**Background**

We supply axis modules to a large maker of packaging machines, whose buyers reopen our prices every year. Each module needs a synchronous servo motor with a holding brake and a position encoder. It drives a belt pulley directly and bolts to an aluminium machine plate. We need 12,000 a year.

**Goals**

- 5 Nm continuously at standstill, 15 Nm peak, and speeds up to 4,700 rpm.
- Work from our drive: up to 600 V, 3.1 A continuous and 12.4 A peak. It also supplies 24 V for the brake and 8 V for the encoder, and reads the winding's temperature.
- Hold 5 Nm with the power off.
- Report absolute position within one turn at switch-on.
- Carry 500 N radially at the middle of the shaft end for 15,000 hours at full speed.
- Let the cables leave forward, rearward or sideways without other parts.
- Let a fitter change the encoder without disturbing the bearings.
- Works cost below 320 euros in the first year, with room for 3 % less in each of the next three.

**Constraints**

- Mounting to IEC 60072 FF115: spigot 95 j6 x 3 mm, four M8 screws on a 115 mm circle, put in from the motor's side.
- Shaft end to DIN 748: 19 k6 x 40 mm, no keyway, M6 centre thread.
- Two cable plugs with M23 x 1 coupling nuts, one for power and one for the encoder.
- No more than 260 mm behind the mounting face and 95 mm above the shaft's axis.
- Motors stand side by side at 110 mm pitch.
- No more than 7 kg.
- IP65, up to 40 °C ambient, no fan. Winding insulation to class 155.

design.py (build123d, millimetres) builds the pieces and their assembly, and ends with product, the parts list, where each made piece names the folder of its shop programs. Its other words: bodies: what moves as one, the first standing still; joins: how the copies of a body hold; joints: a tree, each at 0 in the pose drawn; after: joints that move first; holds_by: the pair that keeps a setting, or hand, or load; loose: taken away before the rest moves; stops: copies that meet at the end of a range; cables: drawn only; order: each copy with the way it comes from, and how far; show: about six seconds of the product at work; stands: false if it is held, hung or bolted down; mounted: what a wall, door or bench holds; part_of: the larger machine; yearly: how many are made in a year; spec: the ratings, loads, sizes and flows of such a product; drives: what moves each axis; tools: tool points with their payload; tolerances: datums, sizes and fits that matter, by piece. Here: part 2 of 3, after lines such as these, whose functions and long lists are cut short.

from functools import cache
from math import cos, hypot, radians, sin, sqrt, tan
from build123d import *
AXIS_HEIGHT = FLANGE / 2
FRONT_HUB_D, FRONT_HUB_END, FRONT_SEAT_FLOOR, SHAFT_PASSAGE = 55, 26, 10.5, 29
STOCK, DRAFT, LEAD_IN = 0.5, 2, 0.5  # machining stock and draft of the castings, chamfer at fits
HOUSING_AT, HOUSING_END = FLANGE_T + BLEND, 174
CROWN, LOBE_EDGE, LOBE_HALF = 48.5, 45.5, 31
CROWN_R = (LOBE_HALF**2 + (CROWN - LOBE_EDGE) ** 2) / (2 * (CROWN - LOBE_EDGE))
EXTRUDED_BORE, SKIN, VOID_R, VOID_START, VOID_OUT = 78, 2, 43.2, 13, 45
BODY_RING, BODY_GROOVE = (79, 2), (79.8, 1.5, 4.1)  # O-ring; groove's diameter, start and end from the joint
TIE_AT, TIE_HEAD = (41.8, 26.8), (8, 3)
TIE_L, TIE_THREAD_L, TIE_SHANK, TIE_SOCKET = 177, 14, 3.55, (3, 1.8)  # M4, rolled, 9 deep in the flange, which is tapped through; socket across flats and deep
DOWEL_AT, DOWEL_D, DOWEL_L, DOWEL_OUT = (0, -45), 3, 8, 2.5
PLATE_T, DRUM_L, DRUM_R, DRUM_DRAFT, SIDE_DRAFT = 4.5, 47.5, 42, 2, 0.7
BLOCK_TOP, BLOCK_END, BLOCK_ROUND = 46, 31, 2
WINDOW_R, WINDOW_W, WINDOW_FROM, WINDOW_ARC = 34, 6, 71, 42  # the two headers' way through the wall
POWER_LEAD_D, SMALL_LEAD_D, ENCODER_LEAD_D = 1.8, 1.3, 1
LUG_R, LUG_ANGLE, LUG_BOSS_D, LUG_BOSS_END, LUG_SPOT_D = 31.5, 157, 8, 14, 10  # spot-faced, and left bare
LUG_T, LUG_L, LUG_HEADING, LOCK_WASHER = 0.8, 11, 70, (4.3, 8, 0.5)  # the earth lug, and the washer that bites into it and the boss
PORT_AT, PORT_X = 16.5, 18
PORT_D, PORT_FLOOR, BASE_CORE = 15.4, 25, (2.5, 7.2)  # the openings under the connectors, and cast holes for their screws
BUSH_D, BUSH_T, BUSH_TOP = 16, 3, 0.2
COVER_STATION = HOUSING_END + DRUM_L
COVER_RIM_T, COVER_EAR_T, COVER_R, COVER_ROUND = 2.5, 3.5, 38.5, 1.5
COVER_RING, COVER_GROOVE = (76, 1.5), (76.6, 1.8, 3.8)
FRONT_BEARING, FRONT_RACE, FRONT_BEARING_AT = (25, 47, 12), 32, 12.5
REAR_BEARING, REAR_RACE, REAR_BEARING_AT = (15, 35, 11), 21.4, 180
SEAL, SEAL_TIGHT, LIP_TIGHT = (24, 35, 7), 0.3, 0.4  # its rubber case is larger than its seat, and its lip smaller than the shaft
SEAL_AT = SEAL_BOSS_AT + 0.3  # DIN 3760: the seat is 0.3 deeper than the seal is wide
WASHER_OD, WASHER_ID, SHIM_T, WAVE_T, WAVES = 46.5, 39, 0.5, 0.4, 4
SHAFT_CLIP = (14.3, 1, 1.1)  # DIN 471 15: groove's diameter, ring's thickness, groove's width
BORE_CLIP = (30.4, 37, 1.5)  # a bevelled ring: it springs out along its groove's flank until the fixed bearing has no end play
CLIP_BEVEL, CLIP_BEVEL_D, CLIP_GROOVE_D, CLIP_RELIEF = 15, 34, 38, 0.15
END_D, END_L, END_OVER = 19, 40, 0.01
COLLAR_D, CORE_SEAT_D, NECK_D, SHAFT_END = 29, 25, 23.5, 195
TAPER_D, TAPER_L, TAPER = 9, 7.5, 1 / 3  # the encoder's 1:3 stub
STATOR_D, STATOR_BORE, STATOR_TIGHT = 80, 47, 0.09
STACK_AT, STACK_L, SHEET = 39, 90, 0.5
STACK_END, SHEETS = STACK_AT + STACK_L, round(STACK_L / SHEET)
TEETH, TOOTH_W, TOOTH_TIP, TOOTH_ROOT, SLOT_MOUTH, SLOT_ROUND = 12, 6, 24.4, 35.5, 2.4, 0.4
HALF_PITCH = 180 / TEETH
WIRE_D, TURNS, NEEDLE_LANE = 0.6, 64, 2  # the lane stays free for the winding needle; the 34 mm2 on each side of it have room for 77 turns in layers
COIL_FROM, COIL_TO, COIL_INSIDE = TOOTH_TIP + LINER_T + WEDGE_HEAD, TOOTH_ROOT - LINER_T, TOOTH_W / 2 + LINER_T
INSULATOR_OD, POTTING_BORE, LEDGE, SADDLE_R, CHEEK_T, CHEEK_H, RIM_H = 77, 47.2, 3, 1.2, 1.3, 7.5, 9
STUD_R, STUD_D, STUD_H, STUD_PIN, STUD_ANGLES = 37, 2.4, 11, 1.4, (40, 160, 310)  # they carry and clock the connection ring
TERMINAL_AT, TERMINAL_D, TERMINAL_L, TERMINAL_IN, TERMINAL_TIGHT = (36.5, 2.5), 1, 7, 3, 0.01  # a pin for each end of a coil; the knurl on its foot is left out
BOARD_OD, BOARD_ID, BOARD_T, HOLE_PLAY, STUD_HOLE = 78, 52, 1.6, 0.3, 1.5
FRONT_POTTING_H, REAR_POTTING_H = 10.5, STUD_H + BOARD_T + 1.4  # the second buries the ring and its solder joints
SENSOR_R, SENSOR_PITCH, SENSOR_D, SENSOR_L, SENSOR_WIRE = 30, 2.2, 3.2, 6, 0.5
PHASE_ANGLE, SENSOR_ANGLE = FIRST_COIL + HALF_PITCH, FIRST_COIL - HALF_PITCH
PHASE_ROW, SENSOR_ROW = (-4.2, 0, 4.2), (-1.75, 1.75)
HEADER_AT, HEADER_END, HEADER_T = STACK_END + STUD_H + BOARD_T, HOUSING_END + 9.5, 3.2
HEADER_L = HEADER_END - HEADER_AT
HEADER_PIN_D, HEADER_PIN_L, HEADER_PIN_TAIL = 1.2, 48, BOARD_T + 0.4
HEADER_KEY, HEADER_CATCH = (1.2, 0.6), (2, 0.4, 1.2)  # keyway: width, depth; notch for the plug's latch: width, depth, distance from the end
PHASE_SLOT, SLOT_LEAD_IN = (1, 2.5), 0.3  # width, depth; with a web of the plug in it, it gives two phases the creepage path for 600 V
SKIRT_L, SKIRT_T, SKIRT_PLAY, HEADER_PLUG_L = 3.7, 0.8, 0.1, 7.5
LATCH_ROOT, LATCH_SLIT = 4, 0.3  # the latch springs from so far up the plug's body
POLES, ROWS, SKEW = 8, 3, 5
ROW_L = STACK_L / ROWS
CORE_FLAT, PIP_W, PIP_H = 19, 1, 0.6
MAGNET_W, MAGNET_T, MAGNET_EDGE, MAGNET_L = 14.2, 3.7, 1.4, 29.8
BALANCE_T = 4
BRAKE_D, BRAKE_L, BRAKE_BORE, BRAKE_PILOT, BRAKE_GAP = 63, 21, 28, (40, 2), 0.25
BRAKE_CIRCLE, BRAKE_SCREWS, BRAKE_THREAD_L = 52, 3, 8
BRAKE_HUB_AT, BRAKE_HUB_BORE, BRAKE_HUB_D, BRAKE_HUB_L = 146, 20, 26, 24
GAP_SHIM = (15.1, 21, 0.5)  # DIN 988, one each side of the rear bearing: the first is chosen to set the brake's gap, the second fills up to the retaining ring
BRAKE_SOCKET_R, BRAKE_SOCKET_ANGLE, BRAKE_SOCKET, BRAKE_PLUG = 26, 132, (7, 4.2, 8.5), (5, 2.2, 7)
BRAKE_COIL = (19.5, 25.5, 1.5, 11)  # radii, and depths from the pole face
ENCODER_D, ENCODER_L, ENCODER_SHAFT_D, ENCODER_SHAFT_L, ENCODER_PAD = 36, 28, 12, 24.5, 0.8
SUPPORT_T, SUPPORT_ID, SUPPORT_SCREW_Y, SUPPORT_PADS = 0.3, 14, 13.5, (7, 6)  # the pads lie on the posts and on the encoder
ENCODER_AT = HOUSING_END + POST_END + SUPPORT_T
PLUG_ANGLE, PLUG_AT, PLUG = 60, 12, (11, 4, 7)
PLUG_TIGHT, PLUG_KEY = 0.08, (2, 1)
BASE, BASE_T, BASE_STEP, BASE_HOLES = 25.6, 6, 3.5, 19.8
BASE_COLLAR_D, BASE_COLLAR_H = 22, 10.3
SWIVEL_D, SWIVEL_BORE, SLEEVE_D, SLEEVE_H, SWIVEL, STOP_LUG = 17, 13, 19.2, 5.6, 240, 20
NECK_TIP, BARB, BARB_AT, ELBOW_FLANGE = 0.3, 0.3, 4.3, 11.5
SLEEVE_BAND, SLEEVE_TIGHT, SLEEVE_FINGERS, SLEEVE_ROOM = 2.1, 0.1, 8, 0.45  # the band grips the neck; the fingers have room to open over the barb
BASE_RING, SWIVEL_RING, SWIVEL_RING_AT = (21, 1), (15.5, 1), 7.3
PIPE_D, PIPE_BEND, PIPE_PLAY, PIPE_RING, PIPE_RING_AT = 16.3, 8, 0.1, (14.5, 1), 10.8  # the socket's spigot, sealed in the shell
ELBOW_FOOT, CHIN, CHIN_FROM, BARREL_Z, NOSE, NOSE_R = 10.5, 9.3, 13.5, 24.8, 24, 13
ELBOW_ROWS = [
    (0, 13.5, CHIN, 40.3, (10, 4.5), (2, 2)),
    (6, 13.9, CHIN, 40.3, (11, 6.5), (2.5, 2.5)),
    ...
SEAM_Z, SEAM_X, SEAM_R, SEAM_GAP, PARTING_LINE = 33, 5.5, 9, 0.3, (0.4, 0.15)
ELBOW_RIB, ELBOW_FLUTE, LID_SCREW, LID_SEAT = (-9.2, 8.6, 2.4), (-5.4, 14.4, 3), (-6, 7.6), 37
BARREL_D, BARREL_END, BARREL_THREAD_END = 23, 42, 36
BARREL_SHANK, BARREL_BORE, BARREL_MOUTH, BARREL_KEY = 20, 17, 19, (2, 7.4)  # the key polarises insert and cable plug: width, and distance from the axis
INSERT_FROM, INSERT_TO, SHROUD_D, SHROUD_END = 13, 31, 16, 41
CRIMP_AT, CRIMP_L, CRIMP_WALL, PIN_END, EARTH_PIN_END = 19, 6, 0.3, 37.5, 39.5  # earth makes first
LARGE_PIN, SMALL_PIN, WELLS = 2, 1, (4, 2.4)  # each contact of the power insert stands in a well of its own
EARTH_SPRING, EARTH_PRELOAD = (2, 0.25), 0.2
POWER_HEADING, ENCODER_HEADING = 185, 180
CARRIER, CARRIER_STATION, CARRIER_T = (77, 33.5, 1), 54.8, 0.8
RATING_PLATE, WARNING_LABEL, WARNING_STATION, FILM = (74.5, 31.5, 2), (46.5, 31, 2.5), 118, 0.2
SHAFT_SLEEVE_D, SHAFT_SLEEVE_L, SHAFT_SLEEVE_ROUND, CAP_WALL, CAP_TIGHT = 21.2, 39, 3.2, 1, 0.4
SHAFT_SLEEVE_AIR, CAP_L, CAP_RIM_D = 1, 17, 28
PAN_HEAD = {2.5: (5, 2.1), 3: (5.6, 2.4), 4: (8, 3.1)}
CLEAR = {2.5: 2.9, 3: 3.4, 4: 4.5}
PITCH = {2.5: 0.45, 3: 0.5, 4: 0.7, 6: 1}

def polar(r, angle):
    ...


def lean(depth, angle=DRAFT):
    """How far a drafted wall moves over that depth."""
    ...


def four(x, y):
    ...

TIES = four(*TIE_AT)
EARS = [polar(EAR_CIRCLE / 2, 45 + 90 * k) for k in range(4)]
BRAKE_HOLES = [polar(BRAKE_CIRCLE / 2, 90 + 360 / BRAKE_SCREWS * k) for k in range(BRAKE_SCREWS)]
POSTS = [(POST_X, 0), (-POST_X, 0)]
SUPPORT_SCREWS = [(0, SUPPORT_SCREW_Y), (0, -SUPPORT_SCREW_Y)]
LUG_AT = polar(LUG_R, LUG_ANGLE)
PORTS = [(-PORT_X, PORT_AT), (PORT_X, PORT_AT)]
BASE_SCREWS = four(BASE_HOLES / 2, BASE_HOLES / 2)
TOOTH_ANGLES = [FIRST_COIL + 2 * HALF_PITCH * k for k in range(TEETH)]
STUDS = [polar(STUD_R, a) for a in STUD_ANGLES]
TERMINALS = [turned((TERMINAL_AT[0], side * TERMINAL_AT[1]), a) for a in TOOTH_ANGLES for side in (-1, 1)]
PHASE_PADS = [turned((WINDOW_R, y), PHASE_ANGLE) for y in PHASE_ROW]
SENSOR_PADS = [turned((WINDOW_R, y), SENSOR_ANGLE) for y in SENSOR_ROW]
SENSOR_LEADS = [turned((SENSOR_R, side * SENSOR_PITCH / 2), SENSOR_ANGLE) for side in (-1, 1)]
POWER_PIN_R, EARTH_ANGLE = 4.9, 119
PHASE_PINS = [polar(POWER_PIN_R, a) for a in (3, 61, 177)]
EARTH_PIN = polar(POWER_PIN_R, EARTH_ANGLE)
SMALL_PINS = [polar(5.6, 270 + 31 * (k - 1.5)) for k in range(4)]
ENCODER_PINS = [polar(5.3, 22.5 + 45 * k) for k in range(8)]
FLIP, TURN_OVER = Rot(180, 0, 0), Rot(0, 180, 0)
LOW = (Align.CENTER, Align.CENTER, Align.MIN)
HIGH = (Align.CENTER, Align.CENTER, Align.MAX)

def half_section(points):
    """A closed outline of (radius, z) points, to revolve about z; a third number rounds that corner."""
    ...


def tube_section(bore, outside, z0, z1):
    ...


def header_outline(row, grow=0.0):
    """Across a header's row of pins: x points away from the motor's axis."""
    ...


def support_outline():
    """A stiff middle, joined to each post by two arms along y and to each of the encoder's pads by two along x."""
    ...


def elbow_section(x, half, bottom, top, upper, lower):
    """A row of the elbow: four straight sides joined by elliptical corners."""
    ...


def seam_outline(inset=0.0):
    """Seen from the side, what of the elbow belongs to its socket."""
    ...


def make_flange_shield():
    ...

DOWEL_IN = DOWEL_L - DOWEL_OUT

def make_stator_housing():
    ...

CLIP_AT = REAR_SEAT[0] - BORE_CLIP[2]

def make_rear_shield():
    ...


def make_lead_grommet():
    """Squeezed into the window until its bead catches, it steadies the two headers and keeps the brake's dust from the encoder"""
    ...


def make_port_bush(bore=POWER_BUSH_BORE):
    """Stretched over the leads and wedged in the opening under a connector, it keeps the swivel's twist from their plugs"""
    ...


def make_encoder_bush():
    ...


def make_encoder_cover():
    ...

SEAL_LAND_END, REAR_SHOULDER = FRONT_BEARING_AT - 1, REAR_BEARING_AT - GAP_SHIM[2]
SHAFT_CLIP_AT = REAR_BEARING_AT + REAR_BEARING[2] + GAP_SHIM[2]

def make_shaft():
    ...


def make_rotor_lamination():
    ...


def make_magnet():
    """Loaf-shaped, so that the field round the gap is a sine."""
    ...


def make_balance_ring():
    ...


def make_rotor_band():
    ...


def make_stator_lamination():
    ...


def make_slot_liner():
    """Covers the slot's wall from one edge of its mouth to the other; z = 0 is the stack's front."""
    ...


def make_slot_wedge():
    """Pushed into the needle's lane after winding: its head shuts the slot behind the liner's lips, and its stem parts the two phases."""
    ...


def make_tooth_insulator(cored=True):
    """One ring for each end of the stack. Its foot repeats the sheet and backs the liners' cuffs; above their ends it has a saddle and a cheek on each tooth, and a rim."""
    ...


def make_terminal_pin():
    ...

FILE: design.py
@cache
def make_coil():
    """Fills the slot up to the needle's lane on each side of its tooth; start and finish are wrapped round the two terminal pins."""
    flank = lambda u: u * tan(radians(HALF_PITCH)) - NEEDLE_LANE / 2 / cos(radians(HALF_PITCH))
    corner, wrap = COIL_INSIDE - SADDLE_R, STACK_L + RIM_H + 0.1
    with BuildPart() as coil:
        with BuildSketch(Plane.XY.offset(-LEDGE)) as side:
            Polygon((COIL_FROM, COIL_INSIDE), (COIL_TO, COIL_INSIDE), (COIL_TO, flank(COIL_TO)), (COIL_FROM, flank(COIL_FROM)), align=None)
            fillet(side.vertices(), WIRE_D)
        extrude(amount=STACK_L / 2 + LEDGE)
        revolve(side.sketch, Axis((0, corner, -LEDGE), (-1, 0, 0)), 90)
        extrude(coil.faces().sort_by(Axis.Y)[0], amount=corner)
        mirror(about=Plane.XY.offset(STACK_L / 2))
        with Locations((*TERMINAL_AT, wrap)):
            Cylinder(TERMINAL_D / 2 + WIRE_D, 3 * WIRE_D, align=LOW)
            Cylinder(TERMINAL_D / 2, 3 * WIRE_D, align=LOW, mode=Mode.SUBTRACT)
        with Locations(Plane((TERMINAL_AT[0] - TERMINAL_D / 2 - WIRE_D / 2, TERMINAL_AT[1], wrap + WIRE_D), z_dir=(-2, 0, -1))):
            Cylinder(WIRE_D / 2, 3.5, align=LOW)
        mirror(about=Plane.XZ)
    return coil.part


@cache
def make_temperature_sensor():
    """A KTY84 bead in its sleeve. It is soldered close under the connection ring, which sets it between two coil heads."""
    with BuildPart() as sensor:
        Cylinder(SENSOR_D / 2, SENSOR_L, align=HIGH)
        fillet(sensor.edges().sort_by(Axis.Z)[0], 1.2)
        with GridLocations(0, SENSOR_PITCH, 1, 2):
            Cylinder(SENSOR_WIRE / 2, BOARD_T + 0.6, align=LOW)
    return sensor.part


def make_connection_ring():
    with BuildPart() as board:
        with BuildSketch():
            Circle(BOARD_OD / 2)
            Circle(BOARD_ID / 2, mode=Mode.SUBTRACT)
            for places, d in ((TERMINALS, TERMINAL_D), (PHASE_PADS + SENSOR_PADS, HEADER_PIN_D), (SENSOR_LEADS, SENSOR_WIRE)):
                with Locations(places):
                    Circle((d + HOLE_PLAY) / 2, mode=Mode.SUBTRACT)
            with Locations(STUDS):
                Circle(STUD_HOLE / 2, mode=Mode.SUBTRACT)
        extrude(amount=BOARD_T)
    return board.part


def make_header_pin():
    """z = 0 is the top of the connection ring."""
    with BuildPart() as pin:
        with Locations((0, 0, -HEADER_PIN_TAIL)):
            Cylinder(HEADER_PIN_D / 2, HEADER_PIN_L, align=LOW)
        chamfer(pin.edges().filter_by(GeomType.CIRCLE), 0.3)
    return pin.part


def between_pins(row):
    return [(a + b) / 2 for a, b in zip(row, row[1:])]


def keyway_width(slot):
    """Wider than a slot, so that the key of a plug that is turned round can't enter one."""
    return HEADER_KEY[0] + (slot[0] if slot else 0)


def header(row, slot=None):
    """Moulded over its pins. The nose has a keyway on its outer side, a notch for the plug's latch on its inner side, and may have slots between the pins."""
    between = between_pins(row)
    with BuildPart() as stalk:
        extrude(header_outline(row), amount=HEADER_L)
        chamfer(stalk.edges().group_by(Axis.Z)[-1], LEAD_IN)
        if slot:
            side = [(slot[0] / 2, -slot[1]), (slot[0] / 2, -SLOT_LEAD_IN), (slot[0] / 2 + SLOT_LEAD_IN, 0)]
            with BuildSketch(Plane.YZ):
                with Locations([(y, HEADER_L) for y in between]):
                    Polygon(*side, *((-y, z) for y, z in side[::-1]), align=None)
            extrude(amount=HEADER_T, both=True, mode=Mode.SUBTRACT)
        with Locations((HEADER_T / 2, between[-1], HEADER_L)):
            Box(2 * HEADER_KEY[1], keyway_width(slot), SKIRT_L, align=HIGH, mode=Mode.SUBTRACT)
        with Locations((-HEADER_T / 2, 0, HEADER_L - HEADER_CATCH[2])):
            Box(2 * HEADER_CATCH[1], HEADER_CATCH[0], SKIRT_L - HEADER_CATCH[2], align=HIGH, mode=Mode.SUBTRACT)
        with Locations([(0, y) for y in row]):
            Hole(HEADER_PIN_D / 2)
    return stalk.part


def make_phase_header():
    return header(PHASE_ROW, PHASE_SLOT)


def make_sensor_header():
    return header(SENSOR_ROW)


def make_header_plug(row, slot=None):
    """z = 0 is the header's end. The skirt covers the nose, and carries the key, a web for each slot and a latch that is slit free; the crimped sockets are left out"""
    between, inside = between_pins(row), HEADER_T / 2 + SKIRT_PLAY
    width, depth, hook = HEADER_CATCH[0] - 2 * SKIRT_PLAY, HEADER_CATCH[1], -HEADER_CATCH[2] - 0.05
    with BuildPart() as plug:
        extrude(Pos(0, 0, -SKIRT_L) * header_outline(row, SKIRT_PLAY + SKIRT_T), amount=SKIRT_L + HEADER_PLUG_L)
        extrude(header_outline(row, SKIRT_PLAY), amount=-SKIRT_L, mode=Mode.SUBTRACT)
        if slot:
            with Locations([(0, y) for y in between]):
                Box(2 * inside, slot[0] - 2 * SKIRT_PLAY, slot[1] - SKIRT_PLAY, align=HIGH)
        with Locations((inside, between[-1])):
            Box(2 * HEADER_KEY[1], keyway_width(slot) - 2 * SKIRT_PLAY, SKIRT_L - 0.3, align=HIGH)
        with BuildSketch(Plane.XZ):
            Polygon((-inside, hook), (-inside, -SKIRT_L), (depth - inside, hook - 0.8), (depth - inside, hook), align=None)
        extrude(amount=width / 2, both=True)
        with Locations([(-inside - SKIRT_T / 2, side * (width + LATCH_SLIT) / 2, LATCH_ROOT) for side in (1, -1)]):
            Box(SKIRT_T + 2 * LATCH_SLIT, LATCH_SLIT, SKIRT_L + LATCH_ROOT, align=HIGH, mode=Mode.SUBTRACT)
        with Locations((LATCH_SLIT / 2 - inside, 0)):
            Box(LATCH_SLIT, width, LATCH_ROOT, align=LOW, mode=Mode.SUBTRACT)
        with Locations([(0, y) for y in row]):
            Cylinder(HEADER_PIN_D / 2, HEADER_PIN_L - HEADER_PIN_TAIL - HEADER_L + 0.5, align=LOW, mode=Mode.SUBTRACT)
    return plug.part


def potting(outside, height, shift, *others):
    """Resin round one winding head, from the stack's face. What fills the slots and the keyway is left out"""
    with BuildPart() as resin:
        revolve(half_section([(POTTING_BORE / 2, LEDGE), (INSULATOR_OD / 2, LEDGE), (INSULATOR_OD / 2, 0), (outside / 2, 0), (outside / 2, height), (POTTING_BORE / 2, height)]), Axis.Z)
        add(make_tooth_insulator(cored=False), mode=Mode.SUBTRACT)
        with PolarLocations(0, TEETH):
            add(shift * make_coil(), mode=Mode.SUBTRACT)
        with PolarLocations(0, TEETH, HALF_PITCH):
            add(shift * make_slot_wedge(), mode=Mode.SUBTRACT)
        for other in others:
            add(other, mode=Mode.SUBTRACT)
    return resin.solids().sort_by(SortBy.VOLUME)[-1]


def make_front_potting():
    return potting(EXTRUDED_BORE, FRONT_POTTING_H, FLIP)


SENSOR_PLACE = Rot(0, 0, SENSOR_ANGLE) * Pos(SENSOR_R, 0, STUD_H)


def make_rear_potting():
    """Poured against a mandrel that rests on the housing's end, so that its face keeps 3 mm from the brake's hub whatever the stack's length."""
    with BuildPart() as buried:
        revolve(tube_section(BOARD_ID, BOARD_OD, STUD_H, STUD_H + BOARD_T), Axis.Z)
        with Locations([(x, y, RIM_H - TERMINAL_IN) for x, y in TERMINALS]):
            Cylinder(TERMINAL_D / 2, TERMINAL_L, align=LOW)
        with Locations([(x, y, STUD_H + BOARD_T - HEADER_PIN_TAIL) for x, y in PHASE_PADS + SENSOR_PADS]):
            Cylinder(HEADER_PIN_D / 2, HEADER_PIN_TAIL, align=LOW)
        for row, angle in ((PHASE_ROW, PHASE_ANGLE), (SENSOR_ROW, SENSOR_ANGLE)):
            extrude(Rot(0, 0, angle) * Pos(WINDOW_R, 0, STUD_H + BOARD_T) * header_outline(row), amount=REAR_POTTING_H)
    return potting(STATOR_D, REAR_POTTING_H, Pos(0, 0, -STACK_L), buried.part, SENSOR_PLACE * make_temperature_sensor())


# ---------------------------------------------------------------- bearings, seals, brake and encoder

def ball_track(size, play=0.0):
    bore, outside, width = size
    with BuildPart() as track:
        with Locations((0, 0, width / 2)):
            Torus((bore + outside) / 4, (outside - bore) / 7 + play)
    return track.part


def make_inner_ring(size, race):
    with BuildPart() as ring:
        revolve(tube_section(size[0], race, 0, size[2]), Axis.Z)
        chamfer(ring.edges().filter_by(GeomType.CIRCLE).group_by(SortBy.RADIUS)[0], 0.6)
        add(ball_track(size, 0.03), mode=Mode.SUBTRACT)
    return ring.part


def make_outer_ring(size, race):
    """With the two seals, which lie a little below its faces, and the balls as one ring that runs in the inner ring's raceway"""
    _, outside, width = size
    with BuildPart() as ring:
        revolve(tube_section(race + 0.6, outside, 0, width), Axis.Z)
        chamfer(ring.edges().filter_by(GeomType.CIRCLE).group_by(SortBy.RADIUS)[-1], 0.6)
        with Locations((0, 0, 0), (0, 0, width)):
            Cylinder(0.42 * outside, 0.6, mode=Mode.SUBTRACT)
        add(ball_track(size))
    return ring.part


def make_shaft_seal():
    """The open side and the lip face into the motor."""
    bore, outside, width = SEAL[0] / 2, (SEAL[1] + SEAL_TIGHT) / 2, SEAL[2]
    with BuildPart() as seal:
        revolve(half_section([(bore + 0.3, 0.3), (bore + 1, 0), (outside, 0), (outside, width - 0.6), (outside - 0.4, width), (outside - 1.6, width), (outside - 1.6, 1.8),
                              (bore + 2.6, 1.8), (bore + 2.6, 6), (bore + 0.8, 6), (bore - LIP_TIGHT / 2, 5.1), (bore - LIP_TIGHT / 2, 4.8), (bore + 1.2, 2)]), Axis.Z)
    return seal.part


def make_wave_spring():
    rise = FRONT_BEARING_AT - SHIM_T - FRONT_SEAT_FLOOR - WAVE_T
    edge = lambda d: Edge.make_spline([(*polar(d / 2, a), rise / 2 * (1 + cos(radians(WAVES * a)))) for a in range(0, 360, 9)], periodic=True, parameters=list(range(41)))
    with BuildPart() as spring:
        add(Solid.extrude(Face.make_surface_from_curves(edge(WASHER_ID), edge(WASHER_OD)), (0, 0, WAVE_T)))
    return spring.part


def make_washer(bore, outside, thickness):
    with BuildPart() as washer:
        revolve(tube_section(bore, outside, 0, thickness), Axis.Z)
    return washer.part


def make_retaining_ring(bore, outside, thickness, eye_r):
    """Open at the top, with an eye for the pliers on each end."""
    eyes = [(side * 2.3, eye_r) for side in (-1, 1)]
    with BuildPart() as ring:
        with BuildSketch():
            Circle(outside / 2)
            Circle(bore / 2, mode=Mode.SUBTRACT)
            with Locations(eyes):
                Circle(1.6)
                Circle(0.7, mode=Mode.SUBTRACT)
            Rectangle(1.6, outside, align=(Align.CENTER, Align.MIN), mode=Mode.SUBTRACT)
        extrude(amount=thickness)
    return ring.part


def make_bevelled_ring():
    bore, outside, thickness = BORE_CLIP
    with BuildPart() as ring:
        add(make_retaining_ring(bore, outside, thickness, bore / 2 - 0.6))
        revolve(half_section([(CLIP_BEVEL_D / 2, 0), (outside, 0), (outside, lean(outside - CLIP_BEVEL_D / 2, CLIP_BEVEL))]), Axis.Z, mode=Mode.SUBTRACT)
    return ring.part


def make_o_ring(size):
    bore, cord = size
    with BuildPart() as ring:
        Torus((bore + cord) / 2, cord / 2)
    return ring.part


def make_brake_magnet():
    """Inner and outer pole with the coil's room between them; z = 0 is the pole face."""
    inner, outer, near, far = BRAKE_COIL
    with BuildPart() as magnet:
        revolve(tube_section(BRAKE_BORE, BRAKE_D, 0, BRAKE_L), Axis.Z)
        revolve(tube_section(BRAKE_BORE, BRAKE_PILOT[0], BRAKE_L, BRAKE_L + BRAKE_PILOT[1]), Axis.Z)
        chamfer(magnet.edges().filter_by(GeomType.CIRCLE).group_by(Axis.Z)[-1], LEAD_IN)
        revolve(tube_section(2 * inner, 2 * outer, 0, far), Axis.Z, mode=Mode.SUBTRACT)
        with Locations([(x, y, BRAKE_L) for x, y in BRAKE_HOLES]):
            Cylinder(4 / 2, BRAKE_THREAD_L, align=HIGH, mode=Mode.SUBTRACT)  # M4
    return magnet.part


def make_brake_coil():
    inner, outer, near, far = BRAKE_COIL
    with BuildPart() as coil:
        revolve(tube_section(2 * inner, 2 * outer, near, far), Axis.Z)
    return coil.part


def make_brake_hub():
    """Hub, flat spring and armature, drawn released: the spring holds the armature off the poles. Its rivets are sunk flush."""
    face = HOUSING_END - BRAKE_L - BRAKE_GAP - BRAKE_HUB_AT
    with BuildPart() as hub:
        revolve(tube_section(BRAKE_HUB_BORE, BRAKE_HUB_D, 0, BRAKE_HUB_L), Axis.Z)
        chamfer(hub.edges().filter_by(GeomType.CIRCLE).group_by(SortBy.RADIUS)[0], LEAD_IN)
        revolve(tube_section(BRAKE_HUB_D, BRAKE_CIRCLE + 2, 0, 3), Axis.Z)
        revolve(tube_section(38, BRAKE_CIRCLE, 3, face - 3), Axis.Z)
        revolve(tube_section(BRAKE_BORE + 4, BRAKE_D - 1, face - 3, face), Axis.Z)
    return hub.part


def make_brake_socket():
    """On the magnet's back, it reaches through the rear shield's wall."""
    depth = BRAKE_SOCKET[2] - PLATE_T
    with BuildPart() as socket:
        Box(*BRAKE_SOCKET, align=LOW)
        fillet(socket.edges().filter_by(Axis.Z), 1)
        with Locations((0, 0, PLATE_T)):
            Box(*BRAKE_PLUG[:2], depth, align=LOW, mode=Mode.SUBTRACT)
            with Locations((0, BRAKE_PLUG[1] / 2)):
                Box(PLUG_KEY[0] + 0.2, PLUG_KEY[1] + 0.2, depth, align=LOW, mode=Mode.SUBTRACT)
    return socket.part


def make_encoder_body():
    """z = 0 is where the torque support lies on its two pads."""
    r = ENCODER_D / 2
    with BuildPart() as body:
        revolve(half_section([(ENCODER_SHAFT_D / 2 + 0.05, ENCODER_PAD), (r, ENCODER_PAD), (r, ENCODER_L, 1.5), (9, ENCODER_L), (ENCODER_SHAFT_D / 2 + 0.05, ENCODER_L - 2.5)]), Axis.Z)
        with Locations(SUPPORT_SCREWS):
            Cylinder(3, ENCODER_PAD, align=LOW)
            Cylinder(2.5 / 2, 6, align=LOW, mode=Mode.SUBTRACT)  # M2.5
        with Locations(Rot(0, 0, PLUG_ANGLE) * Pos(r - 2, 0, PLUG_AT) * Plane.YZ.location):
            Box(PLUG[0] + 2, PLUG[1] + 2, 5, align=LOW)
            Box(*PLUG, align=LOW, mode=Mode.SUBTRACT)
            with Locations((0, PLUG[1] / 2)):
                Box(PLUG_KEY[0] + 0.2, PLUG_KEY[1] + 0.2, PLUG[2], align=LOW, mode=Mode.SUBTRACT)
    return body.part


def make_encoder_shaft():
    """z = 0 is the motor shaft's end."""
    stub = TAPER_L - 0.5
    with BuildPart() as shaft:
        revolve(half_section([(2.15, -stub), ((TAPER_D - TAPER * stub) / 2, -stub), ((TAPER_D + TAPER * 2) / 2, 2), (ENCODER_SHAFT_D / 2, 2), (ENCODER_SHAFT_D / 2, ENCODER_SHAFT_L), (2.15, ENCODER_SHAFT_L)]), Axis.Z)
    return shaft.part


def make_plug(size):
    """A friction lock, with a rib on one side as its key."""
    with BuildPart() as plug:
        Box(size[0] + PLUG_TIGHT, size[1] + PLUG_TIGHT, size[2], align=LOW)
        chamfer(plug.edges().group_by(Axis.Z)[0], 0.4)
        with Locations((0, size[1] / 2, 0.5)):
            Box(*PLUG_KEY, size[2] - 0.5, align=LOW)
    return plug.part


def make_torque_support():
    """Stiff about the axis. Its thin arms give along the axis and both ways across it, so that the encoder follows the shaft's run-out."""
    with BuildPart() as support:
        with BuildSketch():
            add(support_outline())
            Circle(SUPPORT_ID / 2, mode=Mode.SUBTRACT)
            for places, thread in ((POSTS, 3), (SUPPORT_SCREWS, 2.5)):
                with Locations(places):
                    Circle(CLEAR[thread] / 2, mode=Mode.SUBTRACT)
        extrude(amount=SUPPORT_T)
    return support.part


# ---------------------------------------------------------------- connectors: z is the swivel's axis, x the way the mouth points

ALONG_BARREL = Pos(0, 0, BARREL_Z) * Plane.YZ.location
BARREL_AXIS = Axis((0, 0, BARREL_Z), (1, 0, 0))
STOP_RECESS = (20.4, BASE_COLLAR_H - 1.5)


def make_connector_base():
    """The recess in its collar lets the elbow's lug swing 120 degrees each way from the -x axis."""
    with BuildPart() as base:
        with BuildSketch():
            RectangleRounded(BASE, BASE, 2.6)
        extrude(amount=BASE_T)
        chamfer(base.edges().group_by(Axis.Z)[-1], 0.6)
        with Locations([(x, y, BASE_STEP) for x, y in four(BASE / 2 - 1.8, BASE / 2 - 1.8)]):
            Cylinder(4.5, BASE_T, align=LOW, mode=Mode.SUBTRACT)
        Cylinder(BASE_COLLAR_D / 2, BASE_COLLAR_H, align=LOW)
        with Locations(BASE_SCREWS):
            Cylinder(1.6, BASE_STEP, align=LOW, mode=Mode.SUBTRACT)
        Hole(SWIVEL_D / 2 + 0.04)
        Cylinder(SLEEVE_D / 2, SLEEVE_H, align=LOW, mode=Mode.SUBTRACT)
        with PolarLocations(SLEEVE_D / 2, 4, 45):
            Box(1, 2, SLEEVE_BAND, align=LOW, mode=Mode.SUBTRACT)
        revolve(tube_section(BASE_RING[0] - 0.3, BASE_RING[0] + 2.4, 0, 0.8), Axis.Z, mode=Mode.SUBTRACT)
        revolve(Rot(0, 0, 180 - (SWIVEL + STOP_LUG) / 2) * tube_section(SWIVEL_BORE, STOP_RECESS[0], STOP_RECESS[1], BASE_COLLAR_H), Axis.Z, SWIVEL + STOP_LUG, mode=Mode.SUBTRACT)
    return base.part


def make_friction_sleeve():
    """Four teeth key it to the base. Its closed band is stretched over the tip of the elbow's neck and holds the setting; the fingers above snap over the neck's barb"""
    r, outside = SWIVEL_D / 2, SLEEVE_D / 2 - SLEEVE_ROOM
    band = r - BARB - SLEEVE_TIGHT
    with BuildPart() as sleeve:
        revolve(half_section([(band, 0), (outside, 0), (outside, SLEEVE_H), (r + 0.1, SLEEVE_H), (r - BARB, BARB_AT + 0.4), (r - BARB, BARB_AT), (r + 0.05, BARB_AT),
                              (r + 0.05, SLEEVE_BAND), (band + 0.2, SLEEVE_BAND), (band, SLEEVE_BAND - 0.3)]), Axis.Z)
        with PolarLocations(SLEEVE_D / 2 - 0.2, 4, 45):
            Box(1, 1.9, SLEEVE_BAND - 0.2, align=LOW)
        with Locations((0, 0, SLEEVE_BAND)), PolarLocations(r, SLEEVE_FINGERS):
            Box(3, 2, SLEEVE_H, align=LOW, mode=Mode.SUBTRACT)
    return sleeve.part


@cache
def elbow_skin():
    """The solid elbow before the seam parts it into socket and shell."""
    with BuildPart() as elbow:
        loft([elbow_section(*row) for row in ELBOW_ROWS])
        revolve(elbow_section(*ELBOW_ROWS[0]).split(Plane.XZ, Keep.BOTTOM), Axis.Z, 180)
        with Locations((CHIN_FROM, 0, ELBOW_FOOT)):
            Box(2 * NOSE, 2 * NOSE, 3, align=(Align.MAX, Align.CENTER, Align.MAX), mode=Mode.SUBTRACT)
        for side in (1, -1):
            with BuildPart() as rib:
                with Locations((ELBOW_RIB[0], side * ELBOW_RIB[1], ELBOW_FOOT)):
                    Cylinder(ELBOW_RIB[2], LID_SEAT - ELBOW_FOOT - 0.3, align=LOW)
                fillet(rib.edges().sort_by(Axis.Z)[-1], 1.5)
            with Locations((LID_SCREW[0], side * LID_SCREW[1], LID_SEAT)):
                Cylinder(2.8, 5, align=LOW, mode=Mode.SUBTRACT)
                Cylinder(2.5 / 2, 9, align=HIGH, mode=Mode.SUBTRACT)  # M2.5
    return elbow.part


def make_elbow_socket():
    """One closed pipe from the swivel's neck to the spigot, each end with an O-ring, so that the seam lies outside the sealed room."""
    r = SWIVEL_D / 2
    with BuildPart() as land:
        extrude(seam_outline(), amount=NOSE, both=True)
        Cylinder(12, 2 * SEAM_Z, align=LOW, mode=Mode.INTERSECT)
        extrude(seam_outline(SEAM_GAP), amount=NOSE, both=True)
    with BuildPart() as socket:
        add(elbow_skin())
        add(land.part, mode=Mode.INTERSECT)
        with Locations([(ELBOW_FLUTE[0], side * ELBOW_FLUTE[1]) for side in (1, -1)]):
            Cylinder(ELBOW_FLUTE[2], SEAM_Z + 1, align=LOW, mode=Mode.SUBTRACT)
        with Locations((0, 0, ELBOW_FOOT)):
            Cylinder(r, BARREL_Z - ELBOW_FOOT, align=LOW)
        pipe, floor, end = PIPE_D / 2, PIPE_RING[0] / 2 + 0.15, INSERT_FROM - 0.2
        revolve(ALONG_BARREL * half_section([(0, SEAM_X - SEAM_R), (pipe, SEAM_X - SEAM_R), (pipe, PIPE_RING_AT - 0.7), (floor, PIPE_RING_AT - 0.7), (floor, PIPE_RING_AT + 0.7), (pipe, PIPE_RING_AT + 0.7),
                                             (pipe, end - 0.4), (pipe - 0.4, end), (0, end)]), BARREL_AXIS)
        groove = SWIVEL_RING[0] / 2
        revolve(half_section([(SWIVEL_BORE / 2, NECK_TIP), (r - BARB - 0.3, NECK_TIP), (r - BARB, NECK_TIP + 0.5), (r - BARB, SLEEVE_BAND), (r, BARB_AT - 0.6), (r, BARB_AT - 0.05),
                              (r - BARB, BARB_AT - 0.05), (r - BARB, SLEEVE_H - 0.4), (r, SLEEVE_H + 0.2),
                              (r, SWIVEL_RING_AT - 0.7), (groove, SWIVEL_RING_AT - 0.7), (groove, SWIVEL_RING_AT + 0.7), (r, SWIVEL_RING_AT + 0.7),
                              (r, BASE_COLLAR_H), (BASE_COLLAR_D / 2, BASE_COLLAR_H), (BASE_COLLAR_D / 2, ELBOW_FLANGE), (SWIVEL_BORE / 2, ELBOW_FLANGE)]), Axis.Z)
        revolve(Rot(0, 0, 180 - STOP_LUG / 2) * tube_section(SWIVEL_D - 1, STOP_RECESS[0] - 0.3, STOP_RECESS[1] + 0.2, BASE_COLLAR_H), Axis.Z, STOP_LUG)
        with BuildLine(Plane.XZ) as way:
            FilletPolyline((0, 0), (0, BARREL_Z), (INSERT_FROM, BARREL_Z), radius=PIPE_BEND)
        with BuildSketch():
            Circle(SWIVEL_BORE / 2)
        sweep(path=way.line, mode=Mode.SUBTRACT)
    return socket.part


def make_elbow_shell():
    """Slides over the socket's spigot along the barrel's axis. The die's parting line runs along both its sides."""
    bore, mouth = (PIPE_D + PIPE_PLAY) / 2, SWIVEL_D / 2 + PIPE_PLAY
    with BuildPart() as shell:
        add(elbow_skin())
        with BuildSketch(Plane.XY.offset(BARREL_Z)):
            with BuildLine():
                sides = [Spline([(x, side * (half + PARTING_LINE[1])) for x, half, *_ in ELBOW_ROWS]) for side in (1, -1)]
                for end in (0, 1):
                    Line(sides[0] @ end, sides[1] @ end)
            make_face()
        extrude(amount=PARTING_LINE[0] / 2, both=True)
        extrude(seam_outline(), amount=NOSE, both=True, mode=Mode.SUBTRACT)
        Cylinder(mouth, BARREL_Z + PIPE_PLAY, align=LOW, mode=Mode.SUBTRACT)
        Cylinder(BASE_COLLAR_D / 2 + PIPE_PLAY, ELBOW_FLANGE + PIPE_PLAY, align=LOW, mode=Mode.SUBTRACT)
        revolve(ALONG_BARREL * half_section([(0, -SEAM_R), (bore, -SEAM_R), (bore, SEAM_X), (bore + 0.3, SEAM_X + 1), (bore + 0.3, mouth + 0.1), (bore, mouth + 0.9), (bore, INSERT_FROM),
                                             (BARREL_SHANK / 2, INSERT_FROM), (BARREL_SHANK / 2, NOSE), (0, NOSE)]), BARREL_AXIS, mode=Mode.SUBTRACT)
    return shell.part


def make_connector_barrel():
    """M23 x 1 for the cable plug's coupling nut. A lip holds the insert, and the key runs along the top of the bore."""
    r, lip = BARREL_D / 2, SHROUD_D / 2 + 0.05
    with BuildPart() as barrel:
        revolve(half_section([(BARREL_BORE / 2, INSERT_FROM), (BARREL_SHANK / 2, INSERT_FROM), (BARREL_SHANK / 2, NOSE), (r + 0.7, NOSE), (r + 0.7, NOSE + 0.8), (r, NOSE + 0.8),
                              (r, BARREL_THREAD_END), (r - 0.7, BARREL_THREAD_END + 0.7), (r - 0.7, BARREL_END - 0.4), (r - 1.1, BARREL_END), (BARREL_MOUTH / 2, BARREL_END),
                              (BARREL_MOUTH / 2, INSERT_TO), (lip, INSERT_TO), (lip, INSERT_TO - 1), (BARREL_BORE / 2, INSERT_TO - 1)]), Axis.Z)
        with Locations((0, BARREL_KEY[1], CRIMP_AT)):
            Box(BARREL_KEY[0], BARREL_MOUTH / 2 + 0.2 - BARREL_KEY[1], SHROUD_END - CRIMP_AT, align=(Align.CENTER, Align.MIN, Align.MIN))
    return barrel.part

def contact_insert(contacts, end):
    """Each crimp lies deep in a chamber of its own, which takes in the lead's insulation too. contacts: places, and their pins' diameter."""
    with BuildPart() as insert:
        revolve(half_section([(0, INSERT_FROM), (BARREL_BORE / 2, INSERT_FROM), (BARREL_BORE / 2, INSERT_TO - 1), (SHROUD_D / 2, INSERT_TO - 1), (SHROUD_D / 2, end), (0, end)]), Axis.Z)
        with Locations((0, BARREL_KEY[1] - 0.05, CRIMP_AT - 0.5)):
            Box(BARREL_KEY[0] + 0.1, BARREL_KEY[1], end, align=(Align.CENTER, Align.MIN, Align.MIN), mode=Mode.SUBTRACT)
        for places, d in contacts:
            with Locations(places):
                Cylinder(d / 2, end, align=LOW, mode=Mode.SUBTRACT)
                Cylinder(d / 2 + CRIMP_WALL + 0.05, CRIMP_AT + CRIMP_L, align=LOW, mode=Mode.SUBTRACT)
    return insert.part


def make_power_insert():
    contacts = ((PHASE_PINS + [EARTH_PIN], LARGE_PIN), (SMALL_PINS, SMALL_PIN))
    with BuildPart() as insert:
        add(contact_insert(contacts, SHROUD_END))
        for (places, _), well in zip(contacts, WELLS):
            with Locations([(x, y, INSERT_TO) for x, y in places]):
                Cylinder(well / 2, SHROUD_END - INSERT_TO, align=LOW, mode=Mode.SUBTRACT)
        with Locations(Rot(0, 0, EARTH_ANGLE) * Pos(POWER_PIN_R, 0)):
            Box(BARREL_BORE / 2, EARTH_SPRING[0] + 0.2, CRIMP_AT + CRIMP_L, align=(Align.MIN, Align.CENTER, Align.MIN), mode=Mode.SUBTRACT)
    return insert.part


def make_encoder_insert():
    return contact_insert(((ENCODER_PINS, SMALL_PIN),), INSERT_TO)


def make_contact(d, end=PIN_END):
    """A pin with its crimp barrel."""
    crimp = d / 2 + CRIMP_WALL
    with BuildPart() as pin:
        revolve(half_section([(0, CRIMP_AT), (crimp, CRIMP_AT), (crimp, CRIMP_AT + CRIMP_L), (d / 2, CRIMP_AT + CRIMP_L), (d / 2, end, d / 3), (0, end)]), Axis.Z)
    return pin.part


def make_earth_spring():
    """A bowed leaf from the earth contact to the barrel's bore: it earths barrel, shell and socket. x points away from the barrel's axis."""
    width, thickness = EARTH_SPRING
    foot, crown, end = POWER_PIN_R + LARGE_PIN / 2 + CRIMP_WALL, BARREL_BORE / 2 + EARTH_PRELOAD - thickness, CRIMP_AT + CRIMP_L
    with BuildPart() as spring:
        with BuildSketch(Plane.XZ):
            with BuildLine():
                FilletPolyline((foot + thickness, CRIMP_AT + 1), (foot + thickness, end - 0.5), (crown - 0.7, end - 0.5), (crown, CRIMP_AT - 2), (crown - 0.8, CRIMP_AT - 4), radius=0.5)
                offset(amount=thickness, side=Side.RIGHT)
            make_face()
        extrude(amount=width / 2, both=True)
    return spring.part


# ---------------------------------------------------------------- labels, caps and fasteners

def curved_label(size, radius, thickness):
    """A sheet on the crown, long along z, with its underside at that radius and touching the origin."""
    length, width, corner = size
    with BuildPart() as label:
        with Locations((radius, 0)):
            Cylinder(radius + thickness, length + 2, rotation=(0, 0, 0))
            Cylinder(radius, length + 2, mode=Mode.SUBTRACT)
        with BuildSketch(Plane.YZ):
            RectangleRounded(width, length, corner)
        extrude(amount=5, both=True, mode=Mode.INTERSECT)
    return label.part


def make_plate_carrier():
    return curved_label(CARRIER, CROWN_R, CARRIER_T)


def make_rating_plate():
    return curved_label(RATING_PLATE, CROWN_R + CARRIER_T, FILM)


def make_warning_label():
    return curved_label(WARNING_LABEL, CROWN_R, FILM)


def make_shaft_sleeve():
    """z = 0 is the shaft's tip; the bore opens a little toward its mouth."""
    bore, r, length, floor = (END_D - CAP_TIGHT) / 2, SHAFT_SLEEVE_D / 2, SHAFT_SLEEVE_L, -SHAFT_SLEEVE_AIR
    with BuildPart() as sleeve:
        revolve(half_section([(0, floor - CAP_WALL), (r, floor - CAP_WALL, SHAFT_SLEEVE_ROUND), (r + lean(length, 0.6), length), (bore + lean(length - 4, 0.6), length), (bore, 4),
                              (bore, floor, SHAFT_SLEEVE_ROUND - CAP_WALL), (0, floor)]), Axis.Z)
    return sleeve.part


def make_connector_cap():
    """z = 0 is the barrel's mouth; its thin wall is stretched over the thread, and the rim is for the fingers."""
    bore, grip, length = (BARREL_D - CAP_TIGHT) / 2, BARREL_THREAD_END - BARREL_END, CAP_L
    outside = BARREL_D / 2 + CAP_WALL
    with BuildPart() as cap:
        revolve(half_section([(0, 0), (bore + lean(grip, 0.8), 0, 0.5), (bore + lean(length + grip, 0.8), -length), (outside, -length),
                              (outside + lean(length, 0.8), 0), (CAP_RIM_D / 2, 0), (CAP_RIM_D / 2, CAP_WALL), (0, CAP_WALL)]), Axis.Z)
    return cap.part


def make_pan_screw(d, length):
    head, height = PAN_HEAD[d]
    with BuildPart() as screw:
        with BuildSketch(Plane.XZ):
            with BuildLine():
                Polyline((0.3 * head, height), (0, height), (0, -length), (0.39 * d, -length), (d / 2, 0.12 * d - length), (d / 2, 0), (head / 2, 0), (head / 2, 0.43 * height))
                RadiusArc((head / 2, 0.43 * height), (0.3 * head, height), -0.45 * head)
            make_face()
        revolve(axis=Axis.Z)
        with Locations((0, 0, height)), PolarLocations(0, 2, 0, 180):
            Box(0.5 * head, 0.11 * head, 0.55 * height, align=HIGH, mode=Mode.SUBTRACT)
    return screw.part


def tie_head():
    """The tie screw's pan head, from the shank to the axis."""
    head, height = TIE_HEAD
    return [(TIE_SHANK / 2, 0), (head / 2, 0), (head / 2, height, 1.3), (0, height)]


def make_tie_screw():
    end = TIE_THREAD_L - TIE_L
    with BuildPart() as screw:
        revolve(half_section([(0, -TIE_L), (4 / 2 - 0.4, -TIE_L), (4 / 2, 0.4 - TIE_L), (4 / 2, end), (TIE_SHANK / 2, end), *tie_head()]), Axis.Z)
        with BuildSketch(Plane.XY.offset(TIE_HEAD[1])):
            RegularPolygon(TIE_SOCKET[0] / 2, 6, major_radius=False)
        extrude(amount=-TIE_SOCKET[1], mode=Mode.SUBTRACT)
    return screw.part


def make_cap_screw(length):
    """M4, ISO 4762."""
    with BuildPart() as screw:
        revolve(half_section([(0, -length), (1.55, -length), (2, 0.48 - length), (2, 0), (3.5, 0), (3.5, 3.6), (3.15, 4), (0, 4)]), Axis.Z)
        with BuildSketch(Plane.XY.offset(4)):
            RegularPolygon(1.5, 6, major_radius=False)
        extrude(amount=-2.2, mode=Mode.SUBTRACT)
    return screw.part


def make_dowel():
    with BuildPart() as dowel:
        Cylinder(DOWEL_D / 2, DOWEL_L, align=LOW)
        chamfer(dowel.edges().filter_by(GeomType.CIRCLE), 0.3)
    return dowel.part


def make_earth_lug():
    """Ring lug for M4"""
    with BuildPart() as lug:
        with BuildSketch():
            Circle(4)
            Rectangle(LUG_L, 3, align=(Align.MIN, Align.CENTER))
            Circle(4.3 / 2, mode=Mode.SUBTRACT)
        extrude(amount=LUG_T)
        with Locations(Pos(LUG_L, 0, 1.7) * Rot(0, 90, 0)):
            Cylinder(1.6, 5, align=HIGH)
    return lug.part


# ---------------------------------------------------------------- places

def at(station, x=0.0, y=0.0, turn=0.0):
    """The place of a piece on or beside the motor's axis."""
    return Pos(station, 0, AXIS_HEIGHT) * Plane.YZ.location * Pos(x, y) * Rot(0, 0, turn)


def port(side, heading):
    """A connector's seat on the block: side -1 for power, 1 for the encoder."""
    return Pos(HOUSING_END + PORT_AT, side * PORT_X, AXIS_HEIGHT + BLOCK_TOP) * Rot(0, 0, heading)


def groove_middle(groove):
    return (groove[1] + groove[2]) / 2


BASES = [port(-1, -90), port(1, 90)]
ELBOWS = [port(-1, POWER_HEADING), port(1, ENCODER_HEADING)]
BARRELS = [elbow * ALONG_BARREL for elbow in ELBOWS]
BOARD_AT = STACK_END + STUD_H
PHASE_HEADER, SENSOR_HEADER = (at(HEADER_AT, turn=angle) * Pos(WINDOW_R, 0) for angle in (PHASE_ANGLE, SENSOR_ANGLE))
BRAKE_SOCKET_PLACE = at(HOUSING_END, *polar(BRAKE_SOCKET_R, BRAKE_SOCKET_ANGLE), BRAKE_SOCKET_ANGLE - 90)
BRAKE_AT = HOUSING_END - BRAKE_L
PLUG_PLACE = at(ENCODER_AT + PLUG_AT, turn=PLUG_ANGLE) * Pos(ENCODER_D / 2 - 2, 0) * Plane.YZ.location
LUG_PLACE = at(HOUSING_END + LUG_BOSS_END + LOCK_WASHER[2], *LUG_AT, LUG_HEADING)
ROW_SHEETS = SHEETS // ROWS

if __name__ == "__main__":
    stator_sheet, rotor_sheet, magnet = make_stator_lamination(), make_rotor_lamination(), make_magnet()
    liner, insulator, coil, balance_ring = make_slot_liner(), make_tooth_insulator(), make_coil(), make_balance_ring()
    wedge, terminal_pin, header_pin, gap_shim = make_slot_wedge(), make_terminal_pin(), make_header_pin(), make_washer(*GAP_SHIM)
    base, friction_sleeve, socket, shell = make_connector_base(), make_friction_sleeve(), make_elbow_socket(), make_elbow_shell()
    barrel, cap, large_pin, small_pin, pipe_ring = make_connector_barrel(), make_connector_cap(), make_contact(LARGE_PIN), make_contact(SMALL_PIN), make_o_ring(PIPE_RING)
    body_ring, base_ring, swivel_ring, dowel = make_o_ring(BODY_RING), make_o_ring(BASE_RING), make_o_ring(SWIVEL_RING), make_dowel()
    tie_screw, cover_screw, base_screw = make_tie_screw(), make_pan_screw(3, 10), make_pan_screw(3, 8)
    lid_screw, wing_screw, support_screw, brake_screw = make_pan_screw(2.5, 8), make_pan_screw(3, 6), make_pan_screw(2.5, 5), make_cap_screw(10)

    assembly = Compound(children=[
        at(0) * make_flange_shield(),  # Flange shield-1
        at(HOUSING_AT) * make_stator_housing(),  # Stator housing-1
        at(HOUSING_END) * make_rear_shield(),  # Rear shield-1
        at(COVER_STATION) * make_encoder_cover(),  # Encoder cover-1
        at(HOUSING_END) * make_lead_grommet(),  # Lead grommet-1
        *[at(HOUSING_END + PLATE_T, *p) * tie_screw for p in TIES],  # Tie screw
        *[at(COVER_STATION + COVER_EAR_T, *p) * cover_screw for p in EARS],  # Cover screw
        *[at(s, *DOWEL_AT) * dowel for s in (HOUSING_AT - DOWEL_OUT, HOUSING_END - DOWEL_IN)],  # Dowel
        *[at(s) * body_ring for s in (HOUSING_AT + groove_middle(BODY_GROOVE), HOUSING_END - groove_middle(BODY_GROOVE))],  # Housing O-ring
        at(COVER_STATION - groove_middle(COVER_GROOVE)) * make_o_ring(COVER_RING),  # Cover O-ring-1
        *[at(STACK_AT + k * SHEET) * stator_sheet for k in range(SHEETS)],  # Stator lamination
        *[at(STACK_AT, turn=a + HALF_PITCH) * liner for a in TOOTH_ANGLES],  # Slot liner
        *[place * insulator for place in (at(STACK_AT) * TURN_OVER, at(STACK_END))],  # Tooth insulator
        *[at(STACK_END + RIM_H - TERMINAL_IN, *p) * terminal_pin for p in TERMINALS],  # Terminal pin
        *[at(STACK_AT, turn=a) * coil for a in TOOTH_ANGLES],  # Coil
        *[at(STACK_AT, turn=a + HALF_PITCH) * wedge for a in TOOTH_ANGLES],  # Slot wedge
        at(BOARD_AT) * make_connection_ring(),  # Connection ring-1
        PHASE_HEADER * make_phase_header(),  # Phase header-1
        SENSOR_HEADER * make_sensor_header(),  # Sensor header-1
        *[at(HEADER_AT, *p) * header_pin for p in PHASE_PADS + SENSOR_PADS],  # Header pin
        PHASE_HEADER * Pos(0, 0, HEADER_L) * make_header_plug(PHASE_ROW, PHASE_SLOT),  # Phase plug-1
        SENSOR_HEADER * Pos(0, 0, HEADER_L) * make_header_plug(SENSOR_ROW),  # Sensor plug-1
        at(STACK_END) * SENSOR_PLACE * make_temperature_sensor(),  # Temperature sensor-1
        at(STACK_AT) * TURN_OVER * make_front_potting(),  # Front potting-1
        at(STACK_END) * make_rear_potting(),  # Rear potting-1
        at(0) * make_shaft(),  # Shaft-1
        *[at(STACK_AT + k * SHEET, turn=SKEW * (k // ROW_SHEETS - 1)) * rotor_sheet for k in range(SHEETS)],  # Rotor lamination
        *[at(STACK_AT + row * ROW_L + (ROW_L - MAGNET_L) / 2, turn=SKEW * (row - 1) + 360 / POLES * k) * Pos(CORE_FLAT, 0) * magnet for row in range(ROWS) for k in range(POLES)],  # Magnet
        *[at(s) * balance_ring for s in (STACK_AT - BALANCE_T, STACK_END)],  # Balance ring
        at(STACK_AT - BALANCE_T / 2) * make_rotor_band(),  # Rotor band-1
        at(FRONT_BEARING_AT) * make_inner_ring(FRONT_BEARING, FRONT_RACE),  # Front bearing inner ring-1
        at(FRONT_BEARING_AT) * make_outer_ring(FRONT_BEARING, FRONT_RACE),  # Front bearing outer ring-1
        at(REAR_BEARING_AT) * make_inner_ring(REAR_BEARING, REAR_RACE),  # Rear bearing inner ring-1
        at(REAR_BEARING_AT) * make_outer_ring(REAR_BEARING, REAR_RACE),  # Rear bearing outer ring-1
        at(FRONT_SEAT_FLOOR) * make_wave_spring(),  # Wave spring-1
        at(FRONT_BEARING_AT - SHIM_T) * make_washer(WASHER_ID, WASHER_OD, SHIM_T),  # Shim-1
        at(SEAL_AT) * make_shaft_seal(),  # Shaft seal-1
        at(SHAFT_CLIP_AT) * make_retaining_ring(SHAFT_CLIP[0], 18.4, SHAFT_CLIP[1], 8.8),  # Shaft retaining ring-1
        at(HOUSING_END + CLIP_AT) * make_bevelled_ring(),  # Rear retaining ring-1
        at(BRAKE_AT) * make_brake_magnet(),  # Brake magnet-1
        at(BRAKE_AT) * make_brake_coil(),  # Brake coil-1
        BRAKE_SOCKET_PLACE * make_brake_socket(),  # Brake socket-1
        BRAKE_SOCKET_PLACE * Pos(0, 0, PLATE_T) * make_plug(BRAKE_PLUG),  # Brake plug-1
        *[at(s) * gap_shim for s in (REAR_SHOULDER, REAR_BEARING_AT + REAR_BEARING[2])],  # Brake gap shim
        at(BRAKE_HUB_AT) * make_brake_hub(),  # Brake hub-1
        *[at(HOUSING_END + PLATE_T, *p) * brake_screw for p in BRAKE_HOLES],  # Brake screw
        at(ENCODER_AT) * make_encoder_body(),  # Encoder body-1
        at(SHAFT_END) * make_encoder_shaft(),  # Encoder shaft-1
        at(SHAFT_END + ENCODER_SHAFT_L) * make_cap_screw(40),  # Encoder screw-1
        PLUG_PLACE * make_plug(PLUG),  # Encoder plug-1
        at(ENCODER_AT - SUPPORT_T) * make_torque_support(),  # Torque support-1
        *[at(ENCODER_AT - SUPPORT_T, *p) * FLIP * support_screw for p in SUPPORT_SCREWS],  # Support screw
        *[at(ENCODER_AT, *p) * wing_screw for p in POSTS],  # Wing screw
        LUG_PLACE * make_earth_lug(),  # Earth lug-1
        LUG_PLACE * Pos(0, 0, -LOCK_WASHER[2]) * make_washer(*LOCK_WASHER),  # Earth lock washer-1
        LUG_PLACE * Pos(0, 0, LUG_T) * make_pan_screw(4, 8),  # Earth lug screw-1
        BASES[0] * Pos(0, 0, BUSH_TOP - BUSH_T) * make_port_bush(),  # Port bush-1
        BASES[1] * Pos(0, 0, BUSH_TOP - BUSH_T) * make_encoder_bush(),  # Encoder bush-1
        *[place * base for place in BASES],  # Connector base
        *[place * friction_sleeve for place in BASES],  # Friction sleeve
        *[place * Pos(0, 0, 0.4) * base_ring for place in BASES],  # Base O-ring
        *[place * Pos(x, y, BASE_STEP) * base_screw for place in BASES for x, y in BASE_SCREWS],  # Base screw
        *[place * socket for place in ELBOWS],  # Elbow socket
        *[place * shell for place in ELBOWS],  # Elbow shell
        *[place * Pos(0, 0, SWIVEL_RING_AT) * swivel_ring for place in ELBOWS],  # Swivel O-ring
        *[place * Pos(0, 0, PIPE_RING_AT) * pipe_ring for place in BARRELS],  # Shell O-ring
        *[place * Pos(LID_SCREW[0], side * LID_SCREW[1], LID_SEAT) * lid_screw for place in ELBOWS for side in (1, -1)],  # Shell screw
        *[place * barrel for place in BARRELS],  # Connector barrel
        BARRELS[0] * make_power_insert(),  # Power insert-1
        BARRELS[1] * make_encoder_insert(),  # Encoder insert-1
        *[BARRELS[0] * Pos(p) * large_pin for p in PHASE_PINS],  # Power contact
        BARRELS[0] * Pos(EARTH_PIN) * make_contact(LARGE_PIN, EARTH_PIN_END),  # Earth contact-1
        BARRELS[0] * Rot(0, 0, EARTH_ANGLE) * make_earth_spring(),  # Earth spring-1
        *[place * small_pin for place in [BARRELS[0] * Pos(p) for p in SMALL_PINS] + [BARRELS[1] * Pos(p) for p in ENCODER_PINS]],  # Signal contact
        *[place * Pos(0, 0, BARREL_END) * cap for place in BARRELS],  # Connector cap
        at(-END_L) * make_shaft_sleeve(),  # Shaft sleeve-1
        at(CARRIER_STATION, -CROWN) * make_plate_carrier(),  # Plate carrier-1
        at(CARRIER_STATION, -CROWN - CARRIER_T) * make_rating_plate(),  # Rating plate-1
        at(WARNING_STATION, -CROWN) * make_warning_label(),  # Warning label-1
    ])


# ---------------------------------------------------------------- leads

UP, BACK, FORWARD = (0, 0, 1), [1, 0, 0], [-1, 0, 0]


def spot(body, place, point=(0, 0, 0), way=UP):
    """A point on a lead and its direction there, both given in the frame of a place."""
    here = (place * Pos(point)).position
    return [body, list(here), list(((place * Pos(Vector(point) + Vector(way))).position - here).normalized())]


SHIELD, OUTWARD, LOOP_R = at(HOUSING_END), (0, 1, 0), 3.5 * POWER_LEAD_D
# The leads' seats in the bushes, packed tight: across the motor and along it
*PHASE_SEATS, EARTH_SEAT = [polar(POWER_LEAD_D / sqrt(2), a) for a in (270, 180, 0, 90)]
SENSOR_SEATS, BRAKE_SEATS = ([polar(2.2, a) for a in angles] for angles in ((-45, -135), (45, 135)))
ENCODER_SEATS = [polar(1.15, 160 - 360 / 7 * k) for k in range(7)] + [(0, 0)]


def below_port(n, seat, y):
    """On the straight way up to a lead's seat in its bush."""
    return spot("frame", SHIELD, (PORTS[n][0] + seat[0], y, PORT_AT + seat[1]), OUTWARD)


def into_elbow(n, seat, pin):
    """Through the bush, up the swivel, where the leads lie loose and twist, and round the bend into a contact's chamber."""
    body = ("power elbow", "encoder elbow")[n]
    return [*(below_port(n, seat, BLOCK_TOP + y) for y in (BUSH_TOP - BUSH_T, BUSH_TOP)),
            spot(body, ELBOWS[n], (-0.5 * pin[1], 0.7 * pin[0], ELBOW_FLANGE + 1)), spot(body, BARRELS[n], 0.88 * Vector(pin) + (0, 0, PIPE_BEND)),
            *(spot(body, BARRELS[n], (*pin, z)) for z in (INSERT_FROM, CRIMP_AT))]


def lead(d, colour, *points):
    return {"d": d, "finish": f"{colour} plastic", "through": list(points)}


def header_lead(d, colour, pad, seat, pin):
    """From its plug in a loop of three quarters of a turn, which is the slack for plugging it in."""
    (x, y), r, z = pad, LOOP_R, PORT_AT + seat[1]
    step = (PORTS[0][0] + seat[0] - x) / 2
    slant = step / (r * radians(90))
    loop = [((x, y, HEADER_END + HEADER_PLUG_L - HOUSING_END), UP), ((x, y, z + r), UP), ((x + step / 2, y - r, z + 2 * r), (slant, -1, 0)), ((x + 1.5 * step, y - 2 * r, z + r), (slant, 0, -1))]
    return lead(d, colour, *(spot("frame", SHIELD, *point) for point in loop), below_port(0, seat, y - r), *into_elbow(0, seat, pin))


def brake_lead(colour, side, seat, pin):
    return lead(SMALL_LEAD_D, colour, spot("frame", BRAKE_SOCKET_PLACE, (side, 0, PLATE_T + BRAKE_PLUG[2])), below_port(0, seat, PORT_FLOOR + 2), *into_elbow(0, seat, pin))


def encoder_lead(k, colour):
    start = spot("frame", PLUG_PLACE, (1.25 * (3.5 - k), 0, PLUG[2]))
    bend = spot("frame", PLUG_PLACE, (1.25 * (3.5 - k), -6, PLUG[2] + 5), (0, -1, 0))
    return lead(ENCODER_LEAD_D, colour, start, bend, below_port(1, ENCODER_SEATS[k], WINDOW_R), *into_elbow(1, ENCODER_SEATS[k], ENCODER_PINS[k]))


# ---------------------------------------------------------------- product

def copies(name, last, first=1):
    return [f"{name}-{k}" for k in range(first, last + 1)]


def put(names, way=None, travel=None, **more):
    return {"put": [names] if isinstance(names, str) else names, **({"from": list(way), "travel": travel} if way else {}), **more}


def stacked(sheets):
    return [put(sheets[0]), *[put(sheet, BACK, 5) for sheet in sheets[1:]]]


def chain(names, how):
    return [[a, b, how] for a, b in zip(names, names[1:])]


def made(folder, material, finish, **more):
    return {"folder": folder, "material": material, "finish": finish, **more}


def bought(name, material, finish, grams, **more):
    return {"bought": name, "material": material, "finish": finish, "grams": grams, **more}


def thread(d, start, end):
    return {"male": False, "d": d, "pitch": PITCH[d], "from": list(start), "to": list(end)}


def limits(d, z, fit):
    """The limits of a fit on the piece's axis, from its diameter as drawn at that height."""
    return {"at": [0, 0, z], "d": d, "size": [round(round(d) + limit - d, 3) for limit in fit]}
